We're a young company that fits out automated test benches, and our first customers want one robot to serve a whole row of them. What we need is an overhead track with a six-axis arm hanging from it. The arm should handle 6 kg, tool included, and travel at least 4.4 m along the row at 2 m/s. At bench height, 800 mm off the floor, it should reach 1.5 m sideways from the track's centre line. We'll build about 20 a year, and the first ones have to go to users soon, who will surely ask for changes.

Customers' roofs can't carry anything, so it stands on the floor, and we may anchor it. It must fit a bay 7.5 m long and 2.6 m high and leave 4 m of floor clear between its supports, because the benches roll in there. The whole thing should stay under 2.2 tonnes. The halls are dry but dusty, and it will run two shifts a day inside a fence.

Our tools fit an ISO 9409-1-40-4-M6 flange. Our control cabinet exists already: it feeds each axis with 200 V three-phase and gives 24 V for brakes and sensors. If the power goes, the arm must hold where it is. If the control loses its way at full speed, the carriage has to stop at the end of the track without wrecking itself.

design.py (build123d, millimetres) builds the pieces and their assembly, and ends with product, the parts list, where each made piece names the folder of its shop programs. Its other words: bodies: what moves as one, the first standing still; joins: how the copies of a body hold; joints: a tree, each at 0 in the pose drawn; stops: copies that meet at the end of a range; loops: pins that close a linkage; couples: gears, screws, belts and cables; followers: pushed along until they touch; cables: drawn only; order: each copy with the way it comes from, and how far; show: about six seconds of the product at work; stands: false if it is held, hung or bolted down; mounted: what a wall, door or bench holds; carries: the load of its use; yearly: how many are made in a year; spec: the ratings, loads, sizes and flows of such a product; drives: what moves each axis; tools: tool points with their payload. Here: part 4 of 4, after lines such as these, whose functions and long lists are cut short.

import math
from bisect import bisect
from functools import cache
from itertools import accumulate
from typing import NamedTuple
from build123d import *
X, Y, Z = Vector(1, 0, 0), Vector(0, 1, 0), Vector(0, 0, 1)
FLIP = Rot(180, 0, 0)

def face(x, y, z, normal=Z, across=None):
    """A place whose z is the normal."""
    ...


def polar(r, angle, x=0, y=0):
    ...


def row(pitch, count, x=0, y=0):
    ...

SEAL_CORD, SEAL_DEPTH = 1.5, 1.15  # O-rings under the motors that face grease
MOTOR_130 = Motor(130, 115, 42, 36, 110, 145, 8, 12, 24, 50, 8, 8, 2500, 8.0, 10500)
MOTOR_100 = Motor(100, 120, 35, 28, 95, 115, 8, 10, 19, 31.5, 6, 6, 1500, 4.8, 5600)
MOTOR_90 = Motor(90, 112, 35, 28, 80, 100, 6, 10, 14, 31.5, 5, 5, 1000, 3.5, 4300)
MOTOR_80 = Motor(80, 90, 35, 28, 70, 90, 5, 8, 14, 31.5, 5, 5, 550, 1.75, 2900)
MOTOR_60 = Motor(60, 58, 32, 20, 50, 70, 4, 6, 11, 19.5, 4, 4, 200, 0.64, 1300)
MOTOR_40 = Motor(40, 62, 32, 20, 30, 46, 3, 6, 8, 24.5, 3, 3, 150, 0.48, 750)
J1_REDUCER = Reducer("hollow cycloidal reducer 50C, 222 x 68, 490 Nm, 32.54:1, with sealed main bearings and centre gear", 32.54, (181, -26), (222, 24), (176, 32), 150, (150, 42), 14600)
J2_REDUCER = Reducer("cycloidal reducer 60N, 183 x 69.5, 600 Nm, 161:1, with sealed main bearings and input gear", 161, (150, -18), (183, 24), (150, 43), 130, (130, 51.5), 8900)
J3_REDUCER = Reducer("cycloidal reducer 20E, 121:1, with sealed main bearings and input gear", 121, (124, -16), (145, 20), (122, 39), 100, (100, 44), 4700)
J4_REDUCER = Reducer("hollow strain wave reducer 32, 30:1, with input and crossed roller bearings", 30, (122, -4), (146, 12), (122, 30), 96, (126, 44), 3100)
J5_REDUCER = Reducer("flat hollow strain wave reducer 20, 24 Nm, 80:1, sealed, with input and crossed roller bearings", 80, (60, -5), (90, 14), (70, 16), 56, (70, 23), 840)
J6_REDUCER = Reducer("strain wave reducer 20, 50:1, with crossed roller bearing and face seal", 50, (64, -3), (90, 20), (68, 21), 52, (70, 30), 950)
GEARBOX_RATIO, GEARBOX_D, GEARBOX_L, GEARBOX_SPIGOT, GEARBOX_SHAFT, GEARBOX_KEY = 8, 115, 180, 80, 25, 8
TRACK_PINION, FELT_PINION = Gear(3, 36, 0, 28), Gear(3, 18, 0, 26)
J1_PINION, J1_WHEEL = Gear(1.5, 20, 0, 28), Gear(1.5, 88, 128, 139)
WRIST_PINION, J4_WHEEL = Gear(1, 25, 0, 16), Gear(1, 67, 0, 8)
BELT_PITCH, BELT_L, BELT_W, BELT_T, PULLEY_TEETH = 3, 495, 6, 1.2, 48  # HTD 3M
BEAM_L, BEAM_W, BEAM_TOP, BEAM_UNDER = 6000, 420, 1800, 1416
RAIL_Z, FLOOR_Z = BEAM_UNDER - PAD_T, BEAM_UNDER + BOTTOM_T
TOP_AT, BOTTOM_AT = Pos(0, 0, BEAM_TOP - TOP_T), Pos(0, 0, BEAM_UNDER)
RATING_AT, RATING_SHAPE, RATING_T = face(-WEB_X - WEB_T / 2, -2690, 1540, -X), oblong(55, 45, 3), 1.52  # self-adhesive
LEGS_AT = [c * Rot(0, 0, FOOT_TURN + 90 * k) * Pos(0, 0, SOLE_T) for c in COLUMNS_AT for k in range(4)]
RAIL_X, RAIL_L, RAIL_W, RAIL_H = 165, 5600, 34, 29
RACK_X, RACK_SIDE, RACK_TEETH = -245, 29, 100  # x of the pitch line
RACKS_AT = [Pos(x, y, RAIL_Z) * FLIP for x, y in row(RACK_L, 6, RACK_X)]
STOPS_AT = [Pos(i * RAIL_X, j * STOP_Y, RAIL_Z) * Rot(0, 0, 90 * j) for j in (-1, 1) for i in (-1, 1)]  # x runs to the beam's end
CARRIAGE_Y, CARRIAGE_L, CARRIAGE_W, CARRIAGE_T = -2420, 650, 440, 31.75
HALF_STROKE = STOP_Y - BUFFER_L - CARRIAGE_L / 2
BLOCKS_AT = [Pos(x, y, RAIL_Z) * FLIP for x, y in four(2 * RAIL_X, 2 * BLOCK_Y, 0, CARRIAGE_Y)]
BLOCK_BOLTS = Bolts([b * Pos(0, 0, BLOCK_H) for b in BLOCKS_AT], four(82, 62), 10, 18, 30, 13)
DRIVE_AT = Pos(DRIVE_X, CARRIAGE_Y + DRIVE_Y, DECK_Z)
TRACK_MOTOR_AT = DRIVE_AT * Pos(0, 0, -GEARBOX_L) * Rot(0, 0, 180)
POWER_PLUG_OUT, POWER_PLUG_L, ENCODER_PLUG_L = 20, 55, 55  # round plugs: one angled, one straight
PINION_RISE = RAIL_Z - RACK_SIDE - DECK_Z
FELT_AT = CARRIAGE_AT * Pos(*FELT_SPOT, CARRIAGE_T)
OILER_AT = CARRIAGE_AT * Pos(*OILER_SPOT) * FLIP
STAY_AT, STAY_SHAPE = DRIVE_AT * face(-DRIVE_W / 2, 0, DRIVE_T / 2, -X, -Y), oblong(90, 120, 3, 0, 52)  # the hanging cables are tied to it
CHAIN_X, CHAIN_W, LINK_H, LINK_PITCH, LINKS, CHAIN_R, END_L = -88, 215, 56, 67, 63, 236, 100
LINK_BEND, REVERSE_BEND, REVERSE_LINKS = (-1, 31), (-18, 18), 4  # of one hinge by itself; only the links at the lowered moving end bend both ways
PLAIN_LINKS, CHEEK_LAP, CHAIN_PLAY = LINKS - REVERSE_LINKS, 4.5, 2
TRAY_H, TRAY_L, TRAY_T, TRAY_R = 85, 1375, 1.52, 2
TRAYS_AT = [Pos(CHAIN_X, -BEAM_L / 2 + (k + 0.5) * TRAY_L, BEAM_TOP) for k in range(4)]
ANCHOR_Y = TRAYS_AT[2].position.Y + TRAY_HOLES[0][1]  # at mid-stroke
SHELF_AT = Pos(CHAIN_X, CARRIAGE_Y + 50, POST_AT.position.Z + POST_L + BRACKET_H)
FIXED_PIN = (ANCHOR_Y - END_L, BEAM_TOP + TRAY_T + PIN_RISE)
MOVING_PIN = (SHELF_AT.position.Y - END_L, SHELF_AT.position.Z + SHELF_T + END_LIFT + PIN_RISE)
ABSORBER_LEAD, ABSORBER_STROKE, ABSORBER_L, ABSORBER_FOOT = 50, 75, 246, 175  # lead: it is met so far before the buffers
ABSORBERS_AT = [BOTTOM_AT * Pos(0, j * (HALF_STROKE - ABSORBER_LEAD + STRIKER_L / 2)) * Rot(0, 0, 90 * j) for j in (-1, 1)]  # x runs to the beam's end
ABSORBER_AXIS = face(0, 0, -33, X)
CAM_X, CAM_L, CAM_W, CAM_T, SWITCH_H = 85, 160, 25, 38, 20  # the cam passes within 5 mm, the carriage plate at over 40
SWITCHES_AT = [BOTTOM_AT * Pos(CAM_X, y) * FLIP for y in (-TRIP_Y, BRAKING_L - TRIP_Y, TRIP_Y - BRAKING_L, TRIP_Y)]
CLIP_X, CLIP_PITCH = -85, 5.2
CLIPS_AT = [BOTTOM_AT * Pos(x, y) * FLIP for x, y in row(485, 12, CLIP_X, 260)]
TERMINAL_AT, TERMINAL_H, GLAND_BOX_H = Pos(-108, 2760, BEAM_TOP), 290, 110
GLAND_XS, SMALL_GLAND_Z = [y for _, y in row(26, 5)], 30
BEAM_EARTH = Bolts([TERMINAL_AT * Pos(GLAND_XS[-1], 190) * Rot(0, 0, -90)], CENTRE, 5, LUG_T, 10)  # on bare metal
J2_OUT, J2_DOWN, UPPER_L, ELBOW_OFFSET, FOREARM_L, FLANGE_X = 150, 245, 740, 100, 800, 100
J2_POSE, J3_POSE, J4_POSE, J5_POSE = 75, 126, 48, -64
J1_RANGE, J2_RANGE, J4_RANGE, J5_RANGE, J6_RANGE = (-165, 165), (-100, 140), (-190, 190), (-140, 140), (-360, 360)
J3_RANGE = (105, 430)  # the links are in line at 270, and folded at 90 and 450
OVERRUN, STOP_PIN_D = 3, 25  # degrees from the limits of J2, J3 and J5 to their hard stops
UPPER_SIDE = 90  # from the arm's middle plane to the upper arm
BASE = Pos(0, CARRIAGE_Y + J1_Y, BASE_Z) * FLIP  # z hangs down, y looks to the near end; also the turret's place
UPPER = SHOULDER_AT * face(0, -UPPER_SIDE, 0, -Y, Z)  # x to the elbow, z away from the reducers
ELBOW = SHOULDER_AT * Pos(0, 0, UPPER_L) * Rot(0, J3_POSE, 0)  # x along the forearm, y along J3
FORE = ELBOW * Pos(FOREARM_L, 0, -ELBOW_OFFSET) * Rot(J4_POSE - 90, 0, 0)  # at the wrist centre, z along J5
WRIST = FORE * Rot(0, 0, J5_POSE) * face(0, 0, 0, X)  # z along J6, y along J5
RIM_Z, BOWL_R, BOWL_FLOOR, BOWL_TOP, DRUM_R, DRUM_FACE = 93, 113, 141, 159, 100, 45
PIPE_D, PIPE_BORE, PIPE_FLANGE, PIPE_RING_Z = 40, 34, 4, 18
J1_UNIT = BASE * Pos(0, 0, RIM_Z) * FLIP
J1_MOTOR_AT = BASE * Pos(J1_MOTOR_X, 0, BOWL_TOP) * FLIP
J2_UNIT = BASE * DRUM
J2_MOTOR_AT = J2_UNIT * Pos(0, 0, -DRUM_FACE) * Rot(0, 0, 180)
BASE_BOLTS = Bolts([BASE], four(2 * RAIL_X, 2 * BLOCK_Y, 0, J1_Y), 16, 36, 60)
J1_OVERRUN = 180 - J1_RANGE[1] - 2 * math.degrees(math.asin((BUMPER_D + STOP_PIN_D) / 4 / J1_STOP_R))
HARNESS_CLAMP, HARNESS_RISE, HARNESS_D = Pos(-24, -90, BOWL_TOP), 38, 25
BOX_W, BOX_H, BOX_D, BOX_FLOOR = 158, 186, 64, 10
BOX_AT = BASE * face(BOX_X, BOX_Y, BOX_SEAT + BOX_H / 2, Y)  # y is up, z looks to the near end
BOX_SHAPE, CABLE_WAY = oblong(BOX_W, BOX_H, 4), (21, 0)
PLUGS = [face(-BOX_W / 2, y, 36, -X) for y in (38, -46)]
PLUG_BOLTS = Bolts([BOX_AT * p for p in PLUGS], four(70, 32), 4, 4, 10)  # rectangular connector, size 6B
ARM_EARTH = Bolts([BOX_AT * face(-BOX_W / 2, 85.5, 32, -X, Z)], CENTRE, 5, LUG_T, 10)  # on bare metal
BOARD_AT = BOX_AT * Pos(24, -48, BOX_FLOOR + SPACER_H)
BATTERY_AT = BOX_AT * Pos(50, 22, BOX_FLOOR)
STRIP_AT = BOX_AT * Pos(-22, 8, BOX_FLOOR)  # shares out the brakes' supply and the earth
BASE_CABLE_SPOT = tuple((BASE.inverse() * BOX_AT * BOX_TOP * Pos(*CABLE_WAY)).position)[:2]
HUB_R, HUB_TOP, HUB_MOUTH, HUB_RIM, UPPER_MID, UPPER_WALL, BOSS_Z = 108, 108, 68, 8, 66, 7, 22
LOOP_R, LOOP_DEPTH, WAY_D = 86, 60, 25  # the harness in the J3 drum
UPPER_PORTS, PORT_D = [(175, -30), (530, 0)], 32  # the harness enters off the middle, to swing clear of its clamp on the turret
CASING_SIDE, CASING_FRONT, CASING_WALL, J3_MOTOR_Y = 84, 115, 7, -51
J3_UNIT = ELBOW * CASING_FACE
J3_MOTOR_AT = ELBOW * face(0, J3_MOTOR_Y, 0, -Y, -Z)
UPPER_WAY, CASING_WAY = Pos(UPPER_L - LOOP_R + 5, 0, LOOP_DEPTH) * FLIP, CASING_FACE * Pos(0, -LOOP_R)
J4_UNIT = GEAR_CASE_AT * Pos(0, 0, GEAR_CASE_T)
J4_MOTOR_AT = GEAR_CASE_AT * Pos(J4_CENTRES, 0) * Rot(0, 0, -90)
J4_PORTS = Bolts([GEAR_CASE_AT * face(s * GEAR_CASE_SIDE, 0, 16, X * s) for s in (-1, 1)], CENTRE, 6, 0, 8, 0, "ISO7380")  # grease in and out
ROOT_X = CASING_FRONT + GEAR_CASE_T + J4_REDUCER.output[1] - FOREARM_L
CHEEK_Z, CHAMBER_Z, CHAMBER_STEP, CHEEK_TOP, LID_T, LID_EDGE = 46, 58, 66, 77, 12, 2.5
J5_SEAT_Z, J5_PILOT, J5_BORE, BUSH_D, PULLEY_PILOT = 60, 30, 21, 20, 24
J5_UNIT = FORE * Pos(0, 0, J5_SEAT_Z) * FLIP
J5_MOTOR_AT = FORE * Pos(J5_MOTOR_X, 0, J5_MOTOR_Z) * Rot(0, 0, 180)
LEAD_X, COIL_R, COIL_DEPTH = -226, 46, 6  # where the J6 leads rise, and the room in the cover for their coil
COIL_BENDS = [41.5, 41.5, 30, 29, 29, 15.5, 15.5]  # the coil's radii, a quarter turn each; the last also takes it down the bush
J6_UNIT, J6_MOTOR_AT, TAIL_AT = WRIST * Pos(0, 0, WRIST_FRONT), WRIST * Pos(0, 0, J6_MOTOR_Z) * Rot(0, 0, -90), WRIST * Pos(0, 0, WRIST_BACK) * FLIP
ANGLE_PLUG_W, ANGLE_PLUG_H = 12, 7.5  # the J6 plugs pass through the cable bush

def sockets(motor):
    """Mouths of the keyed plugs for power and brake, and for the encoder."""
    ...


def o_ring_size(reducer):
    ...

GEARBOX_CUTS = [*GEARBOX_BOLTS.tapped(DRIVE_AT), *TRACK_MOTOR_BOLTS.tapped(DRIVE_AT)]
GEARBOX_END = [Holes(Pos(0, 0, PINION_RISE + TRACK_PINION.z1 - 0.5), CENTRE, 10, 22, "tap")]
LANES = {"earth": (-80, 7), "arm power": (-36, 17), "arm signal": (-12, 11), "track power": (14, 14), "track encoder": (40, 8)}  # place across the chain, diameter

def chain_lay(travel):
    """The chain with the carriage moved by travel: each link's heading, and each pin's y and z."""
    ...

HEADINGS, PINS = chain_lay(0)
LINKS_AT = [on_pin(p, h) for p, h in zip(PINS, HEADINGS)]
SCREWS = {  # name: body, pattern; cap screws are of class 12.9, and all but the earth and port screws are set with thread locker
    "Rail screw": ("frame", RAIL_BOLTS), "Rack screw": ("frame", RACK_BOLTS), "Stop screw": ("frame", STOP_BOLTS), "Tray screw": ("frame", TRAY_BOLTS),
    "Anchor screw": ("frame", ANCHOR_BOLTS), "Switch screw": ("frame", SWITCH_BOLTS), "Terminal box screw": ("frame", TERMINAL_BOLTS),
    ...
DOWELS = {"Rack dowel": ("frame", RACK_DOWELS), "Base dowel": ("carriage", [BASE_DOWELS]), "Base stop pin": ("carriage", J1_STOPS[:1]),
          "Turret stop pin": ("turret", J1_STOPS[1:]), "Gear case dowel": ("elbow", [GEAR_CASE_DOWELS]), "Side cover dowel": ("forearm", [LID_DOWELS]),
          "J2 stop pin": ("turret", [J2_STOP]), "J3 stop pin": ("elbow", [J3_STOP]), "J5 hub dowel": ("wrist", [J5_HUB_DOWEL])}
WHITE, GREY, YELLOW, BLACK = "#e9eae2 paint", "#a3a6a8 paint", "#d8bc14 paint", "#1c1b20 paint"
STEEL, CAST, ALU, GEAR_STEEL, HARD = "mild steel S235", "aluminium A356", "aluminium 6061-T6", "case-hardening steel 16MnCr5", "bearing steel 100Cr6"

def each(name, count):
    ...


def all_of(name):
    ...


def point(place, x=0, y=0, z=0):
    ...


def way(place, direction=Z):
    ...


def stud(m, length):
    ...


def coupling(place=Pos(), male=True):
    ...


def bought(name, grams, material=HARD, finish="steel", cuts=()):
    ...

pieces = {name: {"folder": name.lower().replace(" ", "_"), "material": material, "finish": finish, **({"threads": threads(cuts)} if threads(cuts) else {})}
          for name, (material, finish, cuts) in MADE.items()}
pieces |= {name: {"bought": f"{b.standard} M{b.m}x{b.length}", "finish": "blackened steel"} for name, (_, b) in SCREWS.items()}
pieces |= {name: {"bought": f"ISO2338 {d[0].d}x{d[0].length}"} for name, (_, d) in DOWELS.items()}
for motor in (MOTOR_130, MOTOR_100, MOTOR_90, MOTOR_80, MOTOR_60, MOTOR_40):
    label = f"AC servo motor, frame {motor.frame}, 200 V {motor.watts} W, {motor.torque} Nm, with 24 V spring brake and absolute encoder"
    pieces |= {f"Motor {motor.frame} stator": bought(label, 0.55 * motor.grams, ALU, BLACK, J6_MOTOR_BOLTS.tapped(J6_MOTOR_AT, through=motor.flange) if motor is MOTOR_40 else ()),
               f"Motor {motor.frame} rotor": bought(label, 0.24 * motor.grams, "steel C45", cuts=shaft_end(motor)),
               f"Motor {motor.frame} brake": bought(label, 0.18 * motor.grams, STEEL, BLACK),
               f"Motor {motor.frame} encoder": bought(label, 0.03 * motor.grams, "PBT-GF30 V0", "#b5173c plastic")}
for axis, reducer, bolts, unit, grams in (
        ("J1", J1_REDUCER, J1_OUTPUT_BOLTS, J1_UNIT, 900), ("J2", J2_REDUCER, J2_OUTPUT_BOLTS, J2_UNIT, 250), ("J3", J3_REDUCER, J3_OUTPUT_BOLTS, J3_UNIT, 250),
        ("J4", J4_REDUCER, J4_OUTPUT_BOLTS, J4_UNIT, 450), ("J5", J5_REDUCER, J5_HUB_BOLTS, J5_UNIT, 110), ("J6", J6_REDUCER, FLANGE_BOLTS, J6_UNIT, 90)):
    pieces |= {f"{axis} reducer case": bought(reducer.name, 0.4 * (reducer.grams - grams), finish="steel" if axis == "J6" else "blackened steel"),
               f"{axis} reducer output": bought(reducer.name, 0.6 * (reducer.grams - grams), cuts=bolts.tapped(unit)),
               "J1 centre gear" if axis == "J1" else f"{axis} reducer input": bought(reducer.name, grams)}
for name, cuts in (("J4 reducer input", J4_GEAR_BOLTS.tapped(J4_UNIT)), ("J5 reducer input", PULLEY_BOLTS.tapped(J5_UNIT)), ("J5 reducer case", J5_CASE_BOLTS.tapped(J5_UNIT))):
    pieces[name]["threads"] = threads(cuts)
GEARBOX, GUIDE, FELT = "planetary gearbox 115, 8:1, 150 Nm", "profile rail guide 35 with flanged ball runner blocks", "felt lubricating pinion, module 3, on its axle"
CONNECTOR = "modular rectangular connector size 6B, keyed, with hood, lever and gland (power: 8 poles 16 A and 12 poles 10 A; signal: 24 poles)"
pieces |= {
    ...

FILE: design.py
    "Terminal strip": bought("terminal strip, 3 x 7 ways, 16 A", 15, "PA6 V0", "grey plastic"), "J6 plug": bought("keyed angle plug for servo motor, 6 poles 5 A", 3, "PBT-GF30 V0", "black plastic"),
    "Track power plug": bought("keyed round angle plug, shell size 20, for servo motor, 4 poles 40 A and 2 poles 7 A", 110, "zinc", BLACK),
    "Oil tube": bought("polyurethane tube 4 x 2.7", 1, "TPU", "white plastic"), "Track encoder plug": bought("keyed round plug M17, 12 poles", 45, "zinc"),
    "Drum liner": bought("guide ring 200 x 205 x 15", 34, "acetal (POM)", "black plastic"), "Pipe bush": bought("flanged nylon bush 32 x 34 x 40", 5, "PA6", "white plastic"),
    "Drive plate washer": {"bought": "ISO7089 M10"}, "Jack screw": {"bought": "ISO4017 M8x30"}, "Jack nut": {"bought": "ISO4032 M8"},
    "Rack": bought(f"gear rack, module {TRACK_PINION.module}, {RACK_SIDE} x {RACK_SIDE}, {RACK_TEETH} teeth, hardened and ground, with its holes", 5300, "steel C45"),
    "Rail": bought(GUIDE, 6.3 * RAIL_L), "Runner block": bought(GUIDE, 1600, cuts=BLOCK_BOLTS.tapped(BLOCKS_AT[0], 0, 18)),
    "Buffer": bought("rubber buffer 50 x 35 with M10 stud", 130, "rubber NR", "black rubber") | stud(10, 14),
    "Limit switch": bought("inductive proximity sensor 68 x 40 x 20, 24 V, 15 mm, with cable gland", 100, "PBT-GF30", "black plastic"),
    "Terminal box": bought("upright terminal box 140 x 160 x 290 with gland base, IP65, with terminals, earth stud, short-circuit-proof 24-to-5 V converter 2 A, ten glands, and sockets for power (40 A and 16 A poles) and signals", 3500, "steel DC01", WHITE),
    "Chain link": bought("cable chain outer link, 56 x 215, pitch 67, R227", 170, "PA6-GF30", "#2b2933 plastic"),
    "Chain inner link": bought("cable chain inner link, 56 x 215, pitch 67", 170, "PA6-GF30", "#2b2933 plastic"),
    "Chain reverse link": bought("cable chain inner link with reverse bend, 56 x 215, pitch 67", 170, "PA6-GF30", "#2b2933 plastic"),
    "Chain fixed end": bought("cable chain end link with pins and strain relief", 300, "PA6-GF30", "#2b2933 plastic"),
    "Chain moving end": bought("cable chain end link with pins, reverse bend and strain relief", 300, "PA6-GF30", "#2b2933 plastic"),
    "Gearbox": bought(GEARBOX, 5200, "steel C45", BLACK, GEARBOX_CUTS), "Gearbox output": bought(GEARBOX, 2000, cuts=GEARBOX_END), "Gearbox input": bought(GEARBOX, 700),
    "Track end washer": bought("shaft end washer 10.5 x 36 x 4", 29, "steel C45"), "J1 end washer": bought("shaft end washer 5.3 x 20 x 2", 5, "steel C45"),
    "Wrist end washer": bought("shaft end washer 4.3 x 16 x 2", 3, "steel C45"),
    "Felt pinion axle": bought(FELT, 85, "steel C45") | stud(10, 12), "Felt pinion": bought(FELT, 25, "felt", "#6b5d48 plastic"),
    "Lubricator": bought("lubricator cartridge 125 ml, M10", 260, "PA6", "#c8814f plastic") | stud(10, 12),
    "Socket": bought(CONNECTOR, 150, "aluminium A380", "#4b4750 paint"), "Plug": bought(CONNECTOR, 260, "aluminium A380", "#7d7f86 paint"),
    "Board spacer": bought("spacer 3.2 x 6 x 6", 1, "PA6", "white plastic"), "Battery": bought("lithium primary battery 6 V 5 Ah in its holder", 110, "ABS", "black plastic"),
    **{f"{axis} case seal": {"bought": "ORING {}x{}".format(*o_ring_size(r)), "material": "rubber NBR"} for axis, r in (("J1", J1_REDUCER), ("J2", J2_REDUCER), ("J3", J3_REDUCER))},
    **{f"Motor {m.frame} seal": {"bought": f"ORING {m.spigot}x{SEAL_CORD}", "material": "rubber NBR"} for m in (MOTOR_100, MOTOR_90, MOTOR_80, MOTOR_60, MOTOR_40)},
    "J4 case seal": {"bought": f"ORING {J4_REDUCER.spigot[0]}x{SEAL_CORD}", "material": "rubber NBR"}, "J4 tube seal": bought("radial shaft seal 24 x 32 x 4", 3, "rubber NBR", "black rubber"),
    "Pipe O-ring": {"bought": f"ORING {PIPE_D - 1}x2", "material": "rubber NBR"}, "J2 output washer": {"bought": "ISO7089 M12"},
    "Glide rail": bought("glide rail for cable chain, 20 x 56", 2700, "HDPE", "black plastic"), "Lead clamp": bought("cable clamp for four 5 mm leads", 3, "PA6", "black plastic"),
    "Earth lug": bought("crimp ring terminal M5, 10 mm2", 5, "copper", "steel"), "Drum grommet": bought("grommet 24", 1, "rubber NBR", "black rubber"),
    "Pipe seal": bought("radial shaft seal 40 x 50 x 7", 9, "rubber NBR", "black rubber"),
    "Centre bearing inner": bought("ball bearing 6810, 50 x 65 x 7", 22), "Centre bearing outer": bought("ball bearing 6810, 50 x 65 x 7", 30),
    "Motor pulley": bought(f"timing pulley HTD 3M, {PULLEY_TEETH} teeth, flanged, bore 11 with keyway", 45, ALU, "aluminium"),
    "J5 pulley": bought(f"timing pulley HTD 3M, {PULLEY_TEETH} teeth, bore {PULLEY_PILOT} with bolt holes", 23, ALU, "aluminium"),
    "J5 belt": bought(f"timing belt HTD {BELT_L}-3M-{BELT_W}", 8, "rubber CR", "black rubber"),
    "Cable bush": bought("flanged nylon bush 18 x 20 x 48", 3, "PA6", "white plastic"), "Grommet": bought("grommet 32", 8, "rubber NBR", "black rubber"), "Blind grommet": bought("blind grommet 32", 16, "rubber NBR", "black rubber")}
for motor, plugs in ((MOTOR_130, ("Track power plug", "Track encoder plug")), (MOTOR_40, ("J6 plug", "J6 plug"))):
    for name, host, mouth in zip(plugs, ("stator", "encoder"), sockets(motor)):
        pieces[name]["threads"] = coupling()
        pieces[f"Motor {motor.frame} {host}"].setdefault("threads", []).extend(coupling(face(*mouth, X), False))

# ---------------------------------------------------------------- bodies and joints


def ones(names):
    return [f"{name}-1" for name in names.split(", ")]


def housed(frame, copy=1):
    return [f"Motor {frame} {part}-{copy}" for part in ("stator", "brake", "encoder")]


INNER_LINKS = each("Chain inner link", PLAIN_LINKS // 2) + each("Chain reverse link", REVERSE_LINKS // 2)
CHAIN = [INNER_LINKS[k // 2] if k % 2 else f"Chain link-{k // 2 + 1}" for k in range(LINKS)]
bodies = {
    "frame": ["Bottom flange-1"], "absorber 1": ["Absorber rod-1"], "absorber 2": ["Absorber rod-2"],
    "carriage": [*ones("Carriage plate, Switch cam, Striker, Drive plate, Gearbox, Felt pinion axle, Lubricator, Oil tube, Pinion housing, Cable stay, Bracket foot, Bracket post, Bracket arm, Chain shelf, "
                       "Track power plug, Track encoder plug, Chain moving end, Base, Cable pipe, Pipe bush, Connector box, Box cover, Backup board, Battery, Terminal strip, Bumper, J1 reducer output, Pipe O-ring"), "Earth lug-2", *housed(130),
                 *(c for name in ("Runner block", "Drive plate washer", "Board spacer") for c in each(name, 4)),
                 *(c for name in ("Jack block", "Jack screw", "Jack nut", "Bracket cap", "Socket", "Plug", "Oil elbow") for c in each(name, 2))],
    "turret": [*ones("Turret, J1 reducer case, J1 case seal, Centre bearing outer, Pipe seal, J2 reducer case, J2 case seal, Motor 90 seal, Motor 100 seal, Harness clamp"),
               "Bumper-2", *housed(90), *housed(100)],
    "upper arm": [*ones("Upper arm, Grommet, Blind grommet, Drum grommet, Drum liner, J2 reducer output, J3 reducer output"), *each("Hub cover", 2),
                  *each("J2 output washer", 6), *each("J3 output washer", 6)],
    "elbow": [*ones("Elbow casing, Elbow cover, Elbow bumper, J3 reducer case, J3 case seal, J4 gear case, J4 collar, J4 reducer case, J4 case seal, J4 tube seal, Motor 80 seal, Motor 60 seal"),
              "Drum grommet-2", *housed(80), *housed(60)],
    "forearm": [*ones("Forearm, Wrist side cover, Lead keeper, J5 motor cover, J5 nut plate, J5 stop, J5 belt, J4 reducer output, J5 reducer case"), *housed(60, 2)],
    "wrist": [*ones("Wrist housing, Wrist window cover, J6 motor cover, Cable bush, J5 reducer output, J6 reducer case, Motor 40 seal"), *housed(40), *each("J6 plug", 2)],
    "flange": ones("Tool flange, J6 reducer output"),
    "track pinion": ones("Track pinion, Gearbox output, Track end washer"), "track rotor": ones("Motor 130 rotor, Gearbox input"), "felt pinion": ["Felt pinion-1"],
    "J1 input": ones("J1 centre gear, Centre bearing inner"), "J1 rotor": ones("Motor 90 rotor, J1 pinion, J1 end washer"),
    "J2 rotor": ones("Motor 100 rotor, J2 reducer input"), "J3 rotor": ones("Motor 80 rotor, J3 reducer input"),
    "J4 input": ones("J4 reducer input, J4 gear"), "J4 rotor": ones("Motor 60 rotor, Wrist pinion, Wrist end washer"),
    "J5 input": ones("J5 reducer input, J5 pulley"),
    "J5 rotor": ["Motor 60 rotor-2", "Motor pulley-1", "Wrist end washer-2"], "J6 rotor": ones("Motor 40 rotor, J6 reducer input"),
    **{f"chain {k + 1}": [link] for k, link in enumerate(CHAIN)}}
for name, (owner, _) in (SCREWS | DOWELS).items():
    bodies[owner] += all_of(name)


def hinge(name, on, place, moves=None, limits=None, pose=0):
    joint = {"name": name, "type": "hinge", "on": on, "moves": moves or name, "at": point(place), "axis": way(place)}
    return joint | ({"range": [limit - pose for limit in limits]} if limits else {})


def bends(headings):
    return [b - a for a, b in zip([0, *headings], headings)]


# The controller keeps the arm off its own links, the track motor and the columns, and ends the track's working moves just short of the absorbers.
# If the carriage passes a slow-down sensor where the controller doesn't expect it, the stop circuit trips. J4 and J6 have no hard stops, as is usual.
TRAVEL = [-HALF_STROKE - CARRIAGE_Y, HALF_STROKE - CARRIAGE_Y]
CHAIN_LIMITS = [(0, LINK_BEND[1]), *[LINK_BEND] * (PLAIN_LINKS - 1), *[REVERSE_BEND] * REVERSE_LINKS]  # the first link lies on the tray
joints = [
    {"name": "track", "type": "slide", "on": "frame", "moves": "carriage", "at": [0, CARRIAGE_Y, RAIL_Z - RAIL_H / 2], "axis": [0, 1, 0], "range": TRAVEL},
    hinge("J1", "carriage", J1_UNIT * FLIP, "turret", J1_RANGE), hinge("J2", "turret", J2_UNIT * FLIP, "upper arm", J2_RANGE, J2_POSE),
    hinge("J3", "upper arm", J3_UNIT * FLIP, "elbow", J3_RANGE, J3_POSE), hinge("J4", "elbow", J4_UNIT, "forearm", J4_RANGE, J4_POSE),
    hinge("J5", "forearm", J5_UNIT * FLIP, "wrist", J5_RANGE, J5_POSE), hinge("J6", "wrist", J6_UNIT, "flange", J6_RANGE),
    hinge("track pinion", "carriage", DRIVE_AT), hinge("track rotor", "carriage", TRACK_MOTOR_AT), hinge("felt pinion", "carriage", FELT_AT),
    hinge("J1 input", "turret", BASE * Pos(0, 0, BOWL_FLOOR)), hinge("J1 rotor", "turret", J1_MOTOR_AT * FLIP), hinge("J2 rotor", "turret", J2_MOTOR_AT * FLIP),
    hinge("J3 rotor", "elbow", J3_MOTOR_AT * FLIP), hinge("J4 input", "elbow", J4_UNIT), hinge("J4 rotor", "elbow", J4_MOTOR_AT),
    hinge("J5 input", "forearm", J5_UNIT * FLIP), hinge("J5 rotor", "forearm", J5_MOTOR_AT), hinge("J6 rotor", "wrist", J6_MOTOR_AT),
    *(hinge(f"absorber {k + 1}", "frame", a * ABSORBER_AXIS, None, (0, ABSORBER_STROKE)) | {"type": "slide"} for k, a in enumerate(ABSORBERS_AT)),
    *(hinge(f"chain {k + 1}", f"chain {k}" if k else "frame", LINKS_AT[k] * FLIP, None, CHAIN_LIMITS[k], bend) | {"limp": True} for k, bend in enumerate(bends(HEADINGS)))]
stops = [{"joint": "track", "at": end, "between": ["Carriage plate-1", buffer]} for end, buffer in zip(TRAVEL, ("Buffer-1", "Buffer-3"))]
stops += [{"joint": joint, "at": end - pose, "between": pair} for joint, (low, high), past, pose, pair in (
    ("J1", J1_RANGE, J1_OVERRUN, 0, ones("Turret stop pin, Bumper")), ("J2", J2_RANGE, OVERRUN, J2_POSE, ["Upper arm-1", "Bumper-2"]),
    ("J3", J3_RANGE, OVERRUN, J3_POSE, ones("Elbow bumper, Upper arm")), ("J5", J5_RANGE, OVERRUN, J5_POSE, ones("Wrist housing, J5 stop"))) for end in (low - past, high + past)]


def couple(follows, drive, ratio, follower, driver, **more):
    return {"follows": follows, "drive": drive, "ratio": ratio, "between": [follower, driver], **more}


couples = [
    couple("track pinion", "track", -math.degrees(1 / TRACK_PINION.r), "Track pinion-1", "Rack-1"),
    couple("felt pinion", "track", -math.degrees(1 / FELT_PINION.r), "Felt pinion-1", "Rack-1"),
    couple("track rotor", "track pinion", GEARBOX_RATIO, "Gearbox input-1", "Gearbox output-1", unit=True),
    couple("J1 input", "J1", J1_REDUCER.ratio, "J1 centre gear-1", "J1 reducer output-1", unit=True),
    couple("J1 rotor", "J1 input", -J1_WHEEL.teeth / J1_PINION.teeth, "J1 pinion-1", "J1 centre gear-1"),
    couple("J2 rotor", "J2", J2_REDUCER.ratio, "J2 reducer input-1", "J2 reducer output-1", unit=True),
    couple("J3 rotor", "J3", -J3_REDUCER.ratio, "J3 reducer input-1", "J3 reducer output-1", unit=True),
    couple("J4 input", "J4", -J4_REDUCER.ratio, "J4 reducer input-1", "J4 reducer output-1", unit=True),
    couple("J4 rotor", "J4 input", -J4_WHEEL.teeth / WRIST_PINION.teeth, "Wrist pinion-1", "J4 gear-1"),
    couple("J5 input", "J5", -J5_REDUCER.ratio, "J5 reducer input-1", "J5 reducer output-1", unit=True),
    {"follows": "J5 rotor", "drive": "J5 input", "between": ones("Motor pulley, J5 pulley"), "belt": "J5 belt-1"},
    couple("J6 rotor", "J6", -J6_REDUCER.ratio, "J6 reducer input-1", "J6 reducer output-1", unit=True)]

drives = [{"joint": joint, "by": [f"Motor {frame} stator-{copy}", f"Motor {frame} rotor-{copy}"], "rated": rated, "peak": peak, "speed": speed, "brake": True}
          for joint, frame, copy, rated, peak, speed in (
              ("track", 130, 1, 1050, 2700, 2500), ("J1", 90, 1, 400, 660, 150), ("J2", 100, 1, 600, 1100, 160), ("J3", 80, 1, 167, 412, 170),
              ("J4", 60, 1, 34, 90, 400), ("J5", 60, 2, 24, 51, 400), ("J6", 40, 1, 16, 48, 520))]

welds = [
    *((a, b) for a in (*each("Web", 2), *each("End plate", 2)) for b in ones("Bottom flange, Top flange")),
    *((a, "Bottom flange-1") for a in (*each("Diaphragm", 6), *each("Rail pad", 2), "Rack ledge-1")), *zip(each("Datum strip", 3), (*each("Rail pad", 2), "Rack ledge-1")),
    *((a, b) for a in (*each("Diaphragm", 6), *each("End plate", 2)) for b in each("Web", 2)), *((a, "Web-2") for a in each("Saddle", 4)),
    *((f"{name}-{k}", f"Column-{k}") for name in ("Foot sole", "Column cap") for k in (1, 2)),
    *((f"Foot web-{k + 1}", other) for k in range(8) for other in (f"Foot sole-{k // 4 + 1}", f"Column-{k // 4 + 1}", f"Foot flange-{k + 1}")),
    *((f"Foot flange-{k + 1}", f"Column-{k // 4 + 1}") for k in range(8)),
    ("Bracket foot-1", "Bracket post-1"), *((a, "Bracket arm-1") for a in ("Bracket post-1", "Chain shelf-1", *each("Bracket cap", 2)))]  # gas-shielded fillets; stitched along the pads, the ledge and the datum strips
pressed = [
    *((pin, host) for name, host in zip(DOWELS, ones("Rack ledge, Carriage plate, Base, Turret, Elbow casing, Forearm, Turret, Elbow casing, Wrist housing")) for pin in all_of(name)),
    ("Centre bearing inner-1", "J1 centre gear-1"), ("Pipe seal-1", "Turret-1"), ("Cable bush-1", "Wrist housing-1"),
    ("Drum grommet-1", "Upper arm-1"), ("Drum grommet-2", "Elbow casing-1"),
    ("Grommet-1", "Upper arm-1"), ("Blind grommet-1", "Upper arm-1"), ("Drum liner-1", "Upper arm-1"), ("Pipe bush-1", "Cable pipe-1"), ("J4 tube seal-1", "J4 gear case-1"),
    ("Bumper-1", "Base stop pin-1"), ("Bumper-2", "J2 stop pin-1"), ("Elbow bumper-1", "J3 stop pin-1"), *(("Oil tube-1", c) for c in each("Oil elbow", 2))]
bonded = [ones("Rating plate, Web"), ones("Centre bearing outer, Turret")]  # the bearing slips into its seat on retaining compound

# ---------------------------------------------------------------- order of assembly


def put(copies, place=Pos(), direction=Z, travel=150):
    """A step: the copies come in from that direction of the place."""
    return {"put": [copies] if isinstance(copies, str) else copies, "from": way(place, direction), "travel": travel}


def fasten(name):
    b = SCREWS[name][1]
    return put(all_of(name), b.faces[0], Z, b.length + b.sink + 5)


def pin(name):
    return put(all_of(name), DOWELS[name][1][0].face, Z, 60)


def group(name, first, *steps):
    return {"group": name, "steps": [{"put": [first] if isinstance(first, str) else first}, *steps]}


def motor_group(axis, frame, copy, place, *on_shaft):
    return group(f"{axis} motor", [*housed(frame, copy), f"Motor {frame} rotor-{copy}"], *(put(c, place) for c in on_shaft), fasten(f"{axis} end screw"))


def reducer_group(axis, unit):
    return group(f"{axis} reducer", ones(f"{axis} reducer case, {axis} reducer output"), put(f"{axis} case seal-1", unit, -Z))


def bearing(name, copy=1):
    return [f"{name} inner-{copy}", f"{name} outer-{copy}"]


order = [
    group("beam", "Bottom flange-1", put(each("Diaphragm", 6), travel=400), put("Web-1", direction=-X), put("Web-2", direction=X), put(each("End plate", 2), travel=400),
          put("Top flange-1"), put(each("Rail pad", 2), FLIP), put("Rack ledge-1", direction=-X), put(each("Datum strip", 3), FLIP), put(each("Saddle", 4), direction=X)),
    *(group(f"column {k + 1}", f"Foot sole-{k + 1}", put(f"Column-{k + 1}"), *(put(f"{name}-{n + 1}", LEGS_AT[n], X, 700) for name in ("Foot web", "Foot flange") for n in range(4 * k, 4 * k + 4)),
            put(f"Column cap-{k + 1}")) for k in range(2)),
    group("bracket", "Bracket foot-1", put("Bracket post-1"), put("Bracket arm-1"), put("Bracket cap-1", direction=-X), put("Bracket cap-2", direction=X), put("Chain shelf-1")),
    {"put": ["@beam"]}, put("@column 1", direction=X, travel=900), put("@column 2", direction=X, travel=900), put(each("Clamp rod", 8), direction=X, travel=300),
    put(each("Clamp bar", 4), direction=X), put(each("Clamp washer", 8), direction=X), put(each("Clamp nut", 8), direction=X), put(each("Clamp lock nut", 8), direction=X),
    put(each("Rail", 2), FLIP), fasten("Rail screw"), *(put(c, FLIP) for c in each("Rack", len(RACKS_AT))), fasten("Rack screw"), pin("Rack dowel"),
    put(each("Limit switch", len(SWITCHES_AT)), FLIP), fasten("Switch screw"), *(put(c) for c in each("Tray", len(TRAYS_AT))), fasten("Tray screw"), put("Terminal box-1"), fasten("Terminal box screw"),
    put(each("Lead clamp", len(CLIPS_AT)), FLIP), fasten("Lead clamp screw"), put(each("Glide rail", 2)), fasten("Glide rail screw"), put("Earth lug-1"), fasten("Beam earth screw"), put("Rating plate-1", RATING_AT),
    group("carriage", "Carriage plate-1", put(each("Runner block", 4)), fasten("Block screw"), put("Switch cam-1"), fasten("Cam screw"), pin("Base dowel")),
    *(put([f"Absorber-{k}", f"Absorber rod-{k}"], FLIP) for k in (1, 2)), fasten("Absorber screw"),
    put("@carriage", direction=-Y, travel=1000), put("Striker-1", direction=Y, travel=450), fasten("Striker screw"), put(each("Stop bracket", 4), FLIP), fasten("Stop screw"),
    *(put(f"Buffer-{k + 1}", s, -X, 20) for k, s in enumerate(STOPS_AT)),
    group("drive", ones("Gearbox, Gearbox output, Gearbox input"), put([*housed(130), "Motor 130 rotor-1"], FLIP), fasten("Track motor screw"),
          put("Drive plate-1"), fasten("Gearbox screw"), put("Track pinion-1"), put("Track end washer-1"), fasten("Track end screw")),
    put("@drive", direction=-X, travel=200), put(each("Drive plate washer", 4)), fasten("Drive plate screw"),
    put(each("Jack block", 2), direction=-X), fasten("Jack block screw"), put(each("Jack nut", 2), direction=-X), put(each("Jack screw", 2), direction=-X),
    put(ones("Felt pinion axle, Felt pinion")), put("Lubricator-1", FLIP), put("Oil elbow-1"), put("Oil elbow-2", FLIP), put("Oil tube-1", direction=Y, travel=60),
    put("Pinion housing-1"), put("@bracket", direction=-X, travel=450), fasten("Bracket screw"), put("Cable stay-1", STAY_AT), fasten("Stay screw"),
    put(ones("Track power plug, Track encoder plug"), direction=-X),
    group("chain", "Chain fixed end-1", *({"put": [c], "in_place": "opened"} for c in (*CHAIN, "Chain moving end-1"))),
    {"put": ["@chain"], "path": [[0, 0, 10], [0, -3200, 0]]}, fasten("Anchor screw"), fasten("Shelf screw"),

    motor_group("J1", 90, 1, J1_MOTOR_AT, "Motor 90 seal-1", "J1 pinion-1", "J1 end washer-1"), motor_group("J2", 100, 1, J2_MOTOR_AT, "Motor 100 seal-1", "J2 reducer input-1"),
    motor_group("J3", 80, 1, J3_MOTOR_AT, "Motor 80 seal-1", "J3 reducer input-1"), motor_group("J4", 60, 1, J4_MOTOR_AT, "Motor 60 seal-1", "Wrist pinion-1", "Wrist end washer-1"),
    motor_group("J6", 40, 1, J6_MOTOR_AT, "Motor 40 seal-1", "J6 reducer input-1"),
    reducer_group("J1", J1_UNIT), reducer_group("J2", J2_UNIT), reducer_group("J3", J3_UNIT),

    group("box", "Connector box-1", *(put([f"Socket-{k + 1}", f"Plug-{k + 1}"], f) for k, f in enumerate(PLUG_BOLTS.faces)), fasten("Socket screw"),
          put(each("Board spacer", 4), BOX_AT), put("Backup board-1", BOX_AT), fasten("Board screw"), put("Battery-1", BOX_AT), fasten("Battery screw"),
          put("Terminal strip-1", BOX_AT), fasten("Strip screw"), put("Earth lug-2", ARM_EARTH.faces[0]), fasten("Arm earth screw")),
    group("centre gear", "J1 centre gear-1", put(bearing("Centre bearing"), BASE)),
    group("turret", "Turret-1", pin("Turret stop pin"), pin("J2 stop pin"), put("Bumper-2", J2_UNIT), put("Harness clamp-1", BASE),
          put("@centre gear", J1_UNIT), put("@J1 reducer", J1_UNIT), fasten("J1 case screw"),
          put("Pipe O-ring-1", J1_UNIT)),
    group("side cover", "Wrist side cover-1", put("Lead keeper-1", FORE, -Z), fasten("Keeper screw")),
    group("J4 reducer", ones("J4 reducer case, J4 reducer output, J4 reducer input"), put("J4 gear-1", J4_UNIT, -Z), fasten("J4 gear screw"), put("J4 case seal-1", J4_UNIT, -Z)),
    group("J4 unit", "J4 gear case-1", put("J4 tube seal-1", J4_UNIT), *(put(c, f, Z, 15) for c, f in zip(all_of("J4 port screw"), J4_PORTS.faces)),
          put("@J4 motor", J4_UNIT, -Z), fasten("J4 motor screw"), put("@J4 reducer", J4_UNIT), fasten("J4 case screw")),
    group("elbow", "Elbow casing-1", pin("Gear case dowel"), pin("J3 stop pin"), put("Elbow bumper-1", J3_UNIT), put("Drum grommet-2", J3_UNIT),
          put("@J3 reducer", J3_UNIT), fasten("J3 case screw"), put("@J3 motor", J3_UNIT, -Z, 250), fasten("J3 motor screw"), fasten("J3 port screw"), fasten("Elbow plug"),
          put("@J4 unit", J4_UNIT), put("J4 collar-1", J4_UNIT), fasten("Collar screw")),
    group("wrist", "Wrist housing-1", pin("J5 hub dowel"), put(ones("J5 reducer case, J5 reducer output, J5 reducer input"), FORE), fasten("J5 hub screw"), put("Cable bush-1", FORE, -Z),
          put("@J6 motor", WRIST, -Z), fasten("J6 motor screw"), put(ones("J6 reducer case, J6 reducer output"), WRIST), fasten("J6 case screw"), put("Tool flange-1", WRIST), fasten("Flange screw")),
    group("forearm", "Forearm-1", pin("Side cover dowel"), put("J5 nut plate-1", FORE), put([*housed(60, 2), "Motor 60 rotor-2"], FORE, -Z), fasten("J5 motor screw"),
          put("@wrist", FORE, -Z), fasten("J5 case screw"), put("J5 stop-1", FORE, Y), fasten("J5 stop screw"), put("J5 pulley-1", FORE), fasten("J5 pulley screw"),
          put("Motor pulley-1", FORE), put("Wrist end washer-2", FORE), fasten("J5 end screw"), {"put": ["J5 belt-1"], "in_place": "wound"}),
    group("arm", "Base-1", pin("Base stop pin"), put("Bumper-1", BASE), put("Cable pipe-1"), fasten("Pipe screw"), put("@turret", BASE), fasten("J1 output screw"),
          put("Pipe seal-1", BASE), put("Pipe bush-1", BASE),
          fasten("J1 port screw"), put("@J1 motor", BASE, Z, 240), fasten("J1 motor screw"),
          put("@J2 reducer", J2_UNIT), fasten("J2 case screw"), put("@J2 motor", J2_UNIT, -Z), fasten("J2 motor screw"), fasten("J2 port screw"), put("@box", BASE), fasten("Box screw"),
          put("Upper arm-1", UPPER), put(each("J2 output washer", 6), UPPER), fasten("J2 output screw"),
          put(ones("Grommet, Blind grommet, Drum grommet"), UPPER, -Z, 70), put("Drum liner-1", UPPER, -Z), put("@elbow", UPPER, -Z), put(each("J3 output washer", 6), UPPER), fasten("J3 output screw"),
          put("@forearm", J4_UNIT), *(put(c, J4_UNIT, Z, 25) for c in all_of("J4 output screw")),
          # the harness is drawn in and plugged; then the covers go on
          put(each("J6 plug", 2), FORE, -Z, 40), put("Wrist window cover-1", FORE, -Z), fasten("Window screw"), put("J6 motor cover-1", TAIL_AT), fasten("J6 cover screw"),
          put("@side cover", FORE), fasten("Side cover screw"), fasten("Side cover plug"), put("J5 motor cover-1", FORE, -Z), fasten("J5 cover screw"),
          put(each("Hub cover", 2), UPPER), fasten("Hub cover screw"),
          put("Elbow cover-1", ELBOW, Y), fasten("Elbow cover screw"), put("Box cover-1", BOX_AT), fasten("Box cover screw")),
    {"put": ["@arm"], "path": [[0, 0, -60], [0, 40, 0], [2000, 0, 0]]},
    *({"put": [c], "path": [[0, 0, -80], [0, 400, 0]]} if y < 0 else put(c, BASE, Z, 350) for c, (_, y) in zip(all_of("Base screw"), BASE_BOLTS.spots))]  # the far pair slips in over the shoulder

# ---------------------------------------------------------------- cables
# The cabinet is left out. It holds the seven amplifiers and the two-channel stop circuit, which cuts them and lets all brakes fall.
# Rails at the terminal box: 200 V three-phase from each amplifier (peaks: track 40 A; J1, J2 15 A; J3 9 A; J4, J5 4.5 A; J6 4 A),
# 24 V 3.9 A for brakes, switches and the converter in the box, which makes 5 V 1.5 A for the encoders; and protective earth.
# Track motor and brake: "track power"; its encoder: "track encoder". Each switch has a lead to a 24 V input.
# J1 to J6 motors and brakes: "arm power" to the upper plug, then one lead each. Their encoders: "arm signal" to the lower plug, four poles and one lead each.
# Upper plug: six 16 A poles for J1 and J2, two for the brakes, which open together from the terminal strip; twelve 10 A poles for J3 to J6; earth on its frame.
# Motor leads, each with earth and a brake pair: J1 1 mm2 for 5.5 A rms, J2 1.5 mm2 for 8.2 A, J3 0.5 mm2 for 3.2 A, J4 to J6 0.25 mm2 for 1.5 A.
# The arm's leads are robot cable that flexes for good on five diameters. The cabinet fuses each rail that it feeds, and its cables plug into the terminal box.
# Earth goes to a screw of its own on the beam and on the connector box, and to each link through its motor's lead.
# The 6 V battery feeds the encoders' memories (0.3 mA) through the backup board and the lower socket.

def on(body, place, *points):
    return [(body, Vector(point(place, *p))) for p in points]


def cable(d, corners, radius=0, finish="black rubber"):
    """A cable through (body, point) corners, each rounded as far as its neighbours allow."""
    runs = [b - a for (_, a), (_, b) in zip(corners, corners[1:])]
    wants = [0, *((radius or 4 * d) * math.tan(math.radians(a.get_angle(b)) / 2) + 0.5 for a, b in zip(runs, runs[1:])), 0]
    room = [min(1, 0.97 * run.length / (a + b or 1)) for run, a, b in zip(runs, wants, wants[1:])]
    through = [(*corners[0], runs[0])]
    for k, (owner, p) in enumerate(corners[1:-1]):
        cut = wants[k + 1] * min(room[k:k + 2])
        bend = [(owner, p - runs[k].normalized() * cut, runs[k]), (owner, p + runs[k + 1].normalized() * cut, runs[k + 1])]
        through += bend if cut > 2 else [(owner, p, max(runs[k:k + 2], key=lambda run: run.length))]
    return {"d": d, "finish": finish, "through": [[owner, list(p), list(run.normalized())] for owner, p, run in [*through, (*corners[-1], runs[-1])]]}


def strand(corners, offset):
    """One lead of a bundle: it keeps its offset from the bundle's middle round every corner."""
    lead = [(corners[0][0], corners[0][1] + offset)]
    for (_, a), (owner, b), (_, c) in zip(corners, corners[1:], corners[2:] + corners[-1:]):
        coming = (b - a).normalized()
        mitre = coming + (c - b).normalized() if c != b else coming
        offset = offset - coming * (offset.dot(mitre) / coming.dot(mitre))
        lead.append((owner, b + offset))
    return lead


def through_chain(name, *tail, finish="black rubber"):
    """From the terminal box along the tray, through the chain and down the bracket."""
    lane, d = LANES[name]
    k, x = list(LANES).index(name), CHAIN_X + lane
    floor, turn, drop = BEAM_TOP + TRAY_T + d / 2 + 0.5, SHELF_AT.position.Y + 30 + 14 * k, DRIVE_AT.position.Y - 22 + 14 * k
    fixed = on("frame", TERMINAL_AT, (GLAND_XS[k], -98, 40), (GLAND_XS[k], -160, 40)) + on(
        "frame", Pos(), (x, 2300, floor), (x, ANCHOR_Y + 300, floor), (x, ANCHOR_Y + 100, FIXED_PIN[1]), (x, *FIXED_PIN))
    moving = on("carriage", Pos(), (x, MOVING_PIN[0] + 20, MOVING_PIN[1]), (x, turn, MOVING_PIN[1]), (-205 - 6 * k, turn, MOVING_PIN[1]), (-334, drop + 20, MOVING_PIN[1] + 5),
                (-322, drop, 1750), (-388, drop - 35, 1470), (-388, drop - 35, 1310), *tail)
    whole = cable(d, fixed, 200, finish)
    whole["through"] += [[f"chain {n + 1}", point(link, LINK_PITCH / 2, 0, lane), way(link, X)] for n, link in enumerate(LINKS_AT)] + cable(d, moving, 110)["through"]
    return whole


def plugged(place, mouth, lead):
    """The last two corners of a cable that ends in a motor's socket."""
    return [point(place, mouth[0] + lead, *mouth[1:]), point(place, *mouth)]


TO_TURRET = on("carriage", BOX_AT, (CABLE_WAY[0], 80, 32)) + on("carriage", BASE, (*BASE_CABLE_SPOT, 11), (0, 0, 11), (0, 0, BOWL_TOP + 8))
CLAMPED = [point(HARNESS_CLAMP, x, 0, HARNESS_RISE) for x in (40, -100)]
J2_BOW = (on("turret", BASE, CLAMPED[1], (-124, -90, 300), (50, -86, 312), (112, -78, 358), (178, -78, 360))  # the slack for J2, in a spring guard from clamp to grommet
          + on("upper arm", UPPER, (125, 62, -10), (*UPPER_PORTS[0], -8)))
TO_DRUM = TO_TURRET + on("turret", BASE, (0, 0, BOWL_TOP + HARNESS_RISE), CLAMPED[0]) + J2_BOW + on("upper arm", UPPER, (*UPPER_PORTS[0], UPPER_MID), (UPPER_L - 150, 0, 81))
TO_FOREARM = on("elbow", ELBOW, (0, -40, -LOOP_R), (0, 0, -LOOP_R), (60, 0, -ELBOW_OFFSET), (CASING_FRONT, 0, -ELBOW_OFFSET)) + on("forearm", FORE, (ROOT_X + 20, 0, 0), (-300, 0, 0))


def rolling_loop(out, side):
    """In the J3 drum a lead runs along the floor, turns over, and comes back along the casing; the turn rolls on at half the joint's speed."""
    def at(angle, z):
        return UPPER_L + (LOOP_R + out) * math.cos(math.radians(angle)), (LOOP_R + out) * math.sin(math.radians(angle)), z

    middle = (LOOP_DEPTH + CASING_SIDE - UPPER_SIDE) / 2
    leaves, turn, rise = 540 - J3_POSE, 125 - (J3_POSE - J3_RANGE[0]) / 2, LOOP_DEPTH - middle - 5.6 + side
    over = [at(turn - math.degrees(along / LOOP_R), z) for z, along in (polar(rise, a, middle) for a in range(0, 180, 30))]
    back = [at(turn + (leaves - 25 - turn) * k / 15, middle - rise) for k in range(16)]
    return (on("upper arm", UPPER * UPPER_WAY, (-out, -side, -22), (-out, -side, 16)) + on("upper arm", UPPER, at(155, middle + rise), at(135, middle + rise), *over)
            + on("elbow", UPPER, *back) + on("elbow", ELBOW, (side, -CASING_SIDE - 16, -LOOP_R - out), (side, -40, -LOOP_R - out)))


def arm_lead(plug, d, out, side, tail):
    """From one of the two sockets through the arm, as far as the link where its tail begins. out and side: its place in the bundle."""
    beside = side - 4.5  # up to the turret the thick leads run with the others
    lead = strand(TO_TURRET, Vector(way(BOX_AT, Vector(out, 0, beside))))
    if tail[0][0] != "turret":
        lead += strand(TO_DRUM, Vector(way(BOX_AT, Vector(out, 0, side))))[len(TO_TURRET):] + rolling_loop(out, side)
    if tail[0][0] == "forearm":
        lead += strand(TO_FOREARM, Vector(way(ELBOW, Vector(side, 0, -out))))[1:]
    y, z = PLUGS[plug].position.Y - out, 32 + beside
    round_board = [(out - 34, y + rise, z) for rise in (0, 48) if plug]
    return cable(d, on("carriage", BOX_AT, (16 - BOX_W / 2, y, z), *round_board, (CABLE_WAY[0] + out, y + 48 * plug, z)) + lead + tail, 3.5 * d)


def to_wrist(s):
    """Behind the keeper to a flat coil round the J5 axis, which opens and closes as the wrist swings, then untwisted down the bush; s is the side."""
    z, lane, middle, coil = CHEEK_TOP + COIL_DEPTH / 2, 2.25 * s, (0, 0), []
    for k, (before, r) in enumerate(zip(COIL_BENDS[:1] + COIL_BENDS, COIL_BENDS)):
        middle = polar(before - r, 90 - 90 * k, *middle)
        coil += [(*polar(r + lane, 90 - 90 * k - a, *middle), z) for a in (15, 45, 75)]
    x, y = coil[-1][0], middle[1] + COIL_BENDS[-1]
    return on("forearm", FORE, (LEAD_X, lane, 14), (LEAD_X, lane, z), (-190, 4 + lane, z), *coil, (x, y, z)) + on("wrist", FORE, (x, y, 55))


(POWER_130, SIGNAL_130), (POWER_100, SIGNAL_100), (POWER_90, SIGNAL_90), (POWER_80, SIGNAL_80), (POWER_60, SIGNAL_60) = (
    sockets(m) for m in (MOTOR_130, MOTOR_100, MOTOR_90, MOTOR_80, MOTOR_60))
POWER_40, SIGNAL_40 = ([(x + ANGLE_PLUG_H / 2, y, z + along) for along in (26, ANGLE_PLUG_W / 2)] for x, y, z in sockets(MOTOR_40))
POLES, EARTH_COLOUR = [(1.25, "red plastic"), (-1.25, "black plastic")], "#dfe3a8 plastic"
GLANDS = [[point(f, z=z) for z in (215, 138)] for f in PLUG_BOLTS.faces]
cables = [
    through_chain("earth", (-388, -2590, 1220), (-330, -2700, 1120), (-190, -2785, 1120), *(point(ARM_EARTH.faces[0], x, 0, 4.5) for x in (70, 20)), finish=EARTH_COLOUR),
    cable(7, on("frame", TERMINAL_AT, *((GLAND_XS[-1], y, SMALL_GLAND_Z) for y in (95, 112))) + on("frame", BEAM_EARTH.faces[0], (36, 0, 4.5), (20, 0, 4.5)), finish=EARTH_COLOUR),
    through_chain("arm power", (-388, -2600, 1235), *GLANDS[0]), through_chain("arm signal", (-400, -2590, 1170), *GLANDS[1]),
    through_chain("track power", *(point(TRACK_MOTOR_AT * Pos(*POWER_130), POWER_PLUG_OUT, 0, POWER_PLUG_L + z) for z in (50, 0))),
    through_chain("track encoder", *plugged(TRACK_MOTOR_AT * Pos(ENCODER_PLUG_L, 0), SIGNAL_130, 45)),
    *(cable(5, on("frame", s, (-58, 0, 10), (x - CAM_X, 0, 8), (x - CAM_X, -50, 2.6)) + on("frame", BOTTOM_AT, (x, BEAM_L / 2 + 22, -2.6))
            + on("frame", Pos(), (x, BEAM_L / 2 + 6, BEAM_TOP + SMALL_GLAND_Z)) + on("frame", TERMINAL_AT, *((gland, y, SMALL_GLAND_Z) for y in (125, 95))))
      for s, gland, (_, x) in zip(SWITCHES_AT, GLAND_XS, row(CLIP_PITCH, len(SWITCHES_AT), 0, CLIP_X))),
    cable(4, on("carriage", BOX_AT, (16 - BOX_W / 2, 22, 36)) + on("carriage", STRIP_AT, (-12, 0, 26), (-12, 0, 11))),  # brake supply and earth
    cable(5, on("carriage", STRIP_AT, (12, 0, 11), (12, 0, 42)) + on("carriage", BOX_AT, (-20, 52, 52), (16 - BOX_W / 2, 52, 48))),  # their cores, from where the motor leads are stripped
    cable(HARNESS_D - 1, on("turret", BASE * HARNESS_CLAMP, (8, 0, HARNESS_RISE)) + J2_BOW + on("upper arm", UPPER, (*UPPER_PORTS[0], BOSS_Z + 8)), 22, "black plastic"),  # spring guard
    *(cable(1.5, on("carriage", BATTERY_AT, (1, -27, 40 - y), (1, -66 + y, 40 - y)) + on("carriage", BOARD_AT, (27, 4 + y, 2)), 6, colour) for y, colour in POLES),
    *(cable(1.5, on("carriage", BOARD_AT, (-27, y, 2), (-27, y, 28)) + on("carriage", BOX_AT, (16 - BOX_W / 2, y - 48, 44)), 6, colour) for y, colour in POLES),
    arm_lead(0, 9, -4.8, 10.1, on("turret", BASE, (-4, 16, BOWL_TOP + 38)) + on("turret", Pos(), *plugged(J1_MOTOR_AT, POWER_90, 40))),
    arm_lead(1, 4, -12, 6.5, on("turret", BASE, (-16, 14, BOWL_TOP + 38), (-10, 24, BOWL_TOP + 113)) + on("turret", Pos(), *plugged(J1_MOTOR_AT, SIGNAL_90, 30))),
    arm_lead(0, 10, 5.1, 10.1, on("turret", BASE, (12, 16, BOWL_TOP + 33)) + on("turret", Pos(), *plugged(J2_MOTOR_AT, POWER_100, 55))),
    arm_lead(1, 4, 12, 6.5, on("turret", BASE, (22, 14, BOWL_TOP + 31), (40, 110, BOWL_TOP + 58)) + on("turret", Pos(), *plugged(J2_MOTOR_AT, SIGNAL_100, 55))),
    arm_lead(0, 6, -7.5, 2.6, on("elbow", Pos(), *plugged(J3_MOTOR_AT, POWER_80, 28))),
    arm_lead(1, 4, -7.5, -2.6, on("elbow", Pos(), *plugged(J3_MOTOR_AT, SIGNAL_80, 22))),
    arm_lead(0, 5, 8.2, 2.6, on("elbow", ELBOW, (0, -15, -95), (69, -5, -162)) + on("elbow", Pos(), *plugged(J4_MOTOR_AT, POWER_60, 25))),
    arm_lead(1, 4, 8.2, -2.6, on("elbow", ELBOW, (-8, -15, -95), (-8, 0, -155)) + on("elbow", Pos(), *plugged(J4_MOTOR_AT, SIGNAL_60, 25))),
    arm_lead(0, 5, -1.9, 2.6, on("forearm", Pos(), *plugged(J5_MOTOR_AT, POWER_60, 30))),
    arm_lead(1, 4, -1.9, -2.6, on("forearm", FORE, (-232, 0, -22)) + on("forearm", Pos(), *plugged(J5_MOTOR_AT, SIGNAL_60, 11))),
    arm_lead(0, 5, 3.1, 2.6, to_wrist(1) + on("wrist", WRIST, (-2.6, 24.5, 0), (-17, 18, 3), (-24.5, 0, 8), (-18, -19, 14)) + on("wrist", J6_MOTOR_AT, *POWER_40)),
    arm_lead(1, 4, 3.1, -2.6, to_wrist(-1) + on("wrist", WRIST, (2.6, 24, 0), (17, 17, -5), (24.5, 0, -14), (18, -18, -25)) + on("wrist", J6_MOTOR_AT, *SIGNAL_40))]



def travelling(links, of, moves):
    """One link's length of travel: the chain rolls on, and the arm's joints go their share of (from, to)."""
    rolled = zip(bends(chain_lay(links * LINK_PITCH)[0])[:PLAIN_LINKS + 1], bends(HEADINGS))
    return {"move": {"track": links * LINK_PITCH, **{joint: a + (b - a) * links / of for joint, (a, b) in moves.items()},
                     **{f"chain {k + 1}": now - drawn for k, (now, drawn) in enumerate(rolled)}}, "seconds": 0.04, "steady": True}


show = [{"move": {"J2": -50, "J3": 25, "J4": -45, "J5": 10}, "seconds": 1.2},
        *(travelling(k + 1, 64, {"J1": (0, -85), "J6": (0, 180)}) for k in range(64)),
        {"move": {"J1": 80, "J2": -35, "J3": 5, "J5": 0, "J6": -120}, "seconds": 1.4},
        {"move": {"J1": 20, "J2": -72, "J3": 30, "J4": 60, "J5": 130}, "seconds": 1.2}]

product = {
    "name": "Overhead robot track with hanging arm", "yearly": 20, "pieces": pieces, "bodies": bodies, "joints": joints, "couples": couples, "drives": drives,
    "joins": [[*pair, kind] for kind, pairs in (("weld", welds), ("press", pressed), ("glue", bonded)) for pair in pairs],
    "stops": stops, "followers": [{"joint": f"absorber {k}", "between": [f"Absorber rod-{k}", "Striker-1"], "toward": -1} for k in (1, 2)],
    "loops": [{"between": [f"chain {LINKS}", "carriage"], "at": [CHAIN_X, *MOVING_PIN], "axis": [1, 0, 0]}],
    "tools": [{"on": "Tool flange-1", "at": point(WRIST, z=FLANGE_X), "payload_kg": 6}],
    "carries": [{"on": ["Tool flange-1"], "newtons": 60}],
    "stands": False, "mounted": each("Foot sole", 2),  # anchored to the floor, inside a fence
    "cables": cables, "order": order, "show": show,
    "spec": {"grams": 1800000, "volts": 200, "mates": [["Tool flange-1", "PCD 40"]],
             "flows": [{"of": "oil", "bar": 1, "in": point(OILER_AT, z=-6), "out": point(FELT_AT, 4, 0, PINION_RISE + FELT_PINION.z1 / 2), "bore": 2}]}}
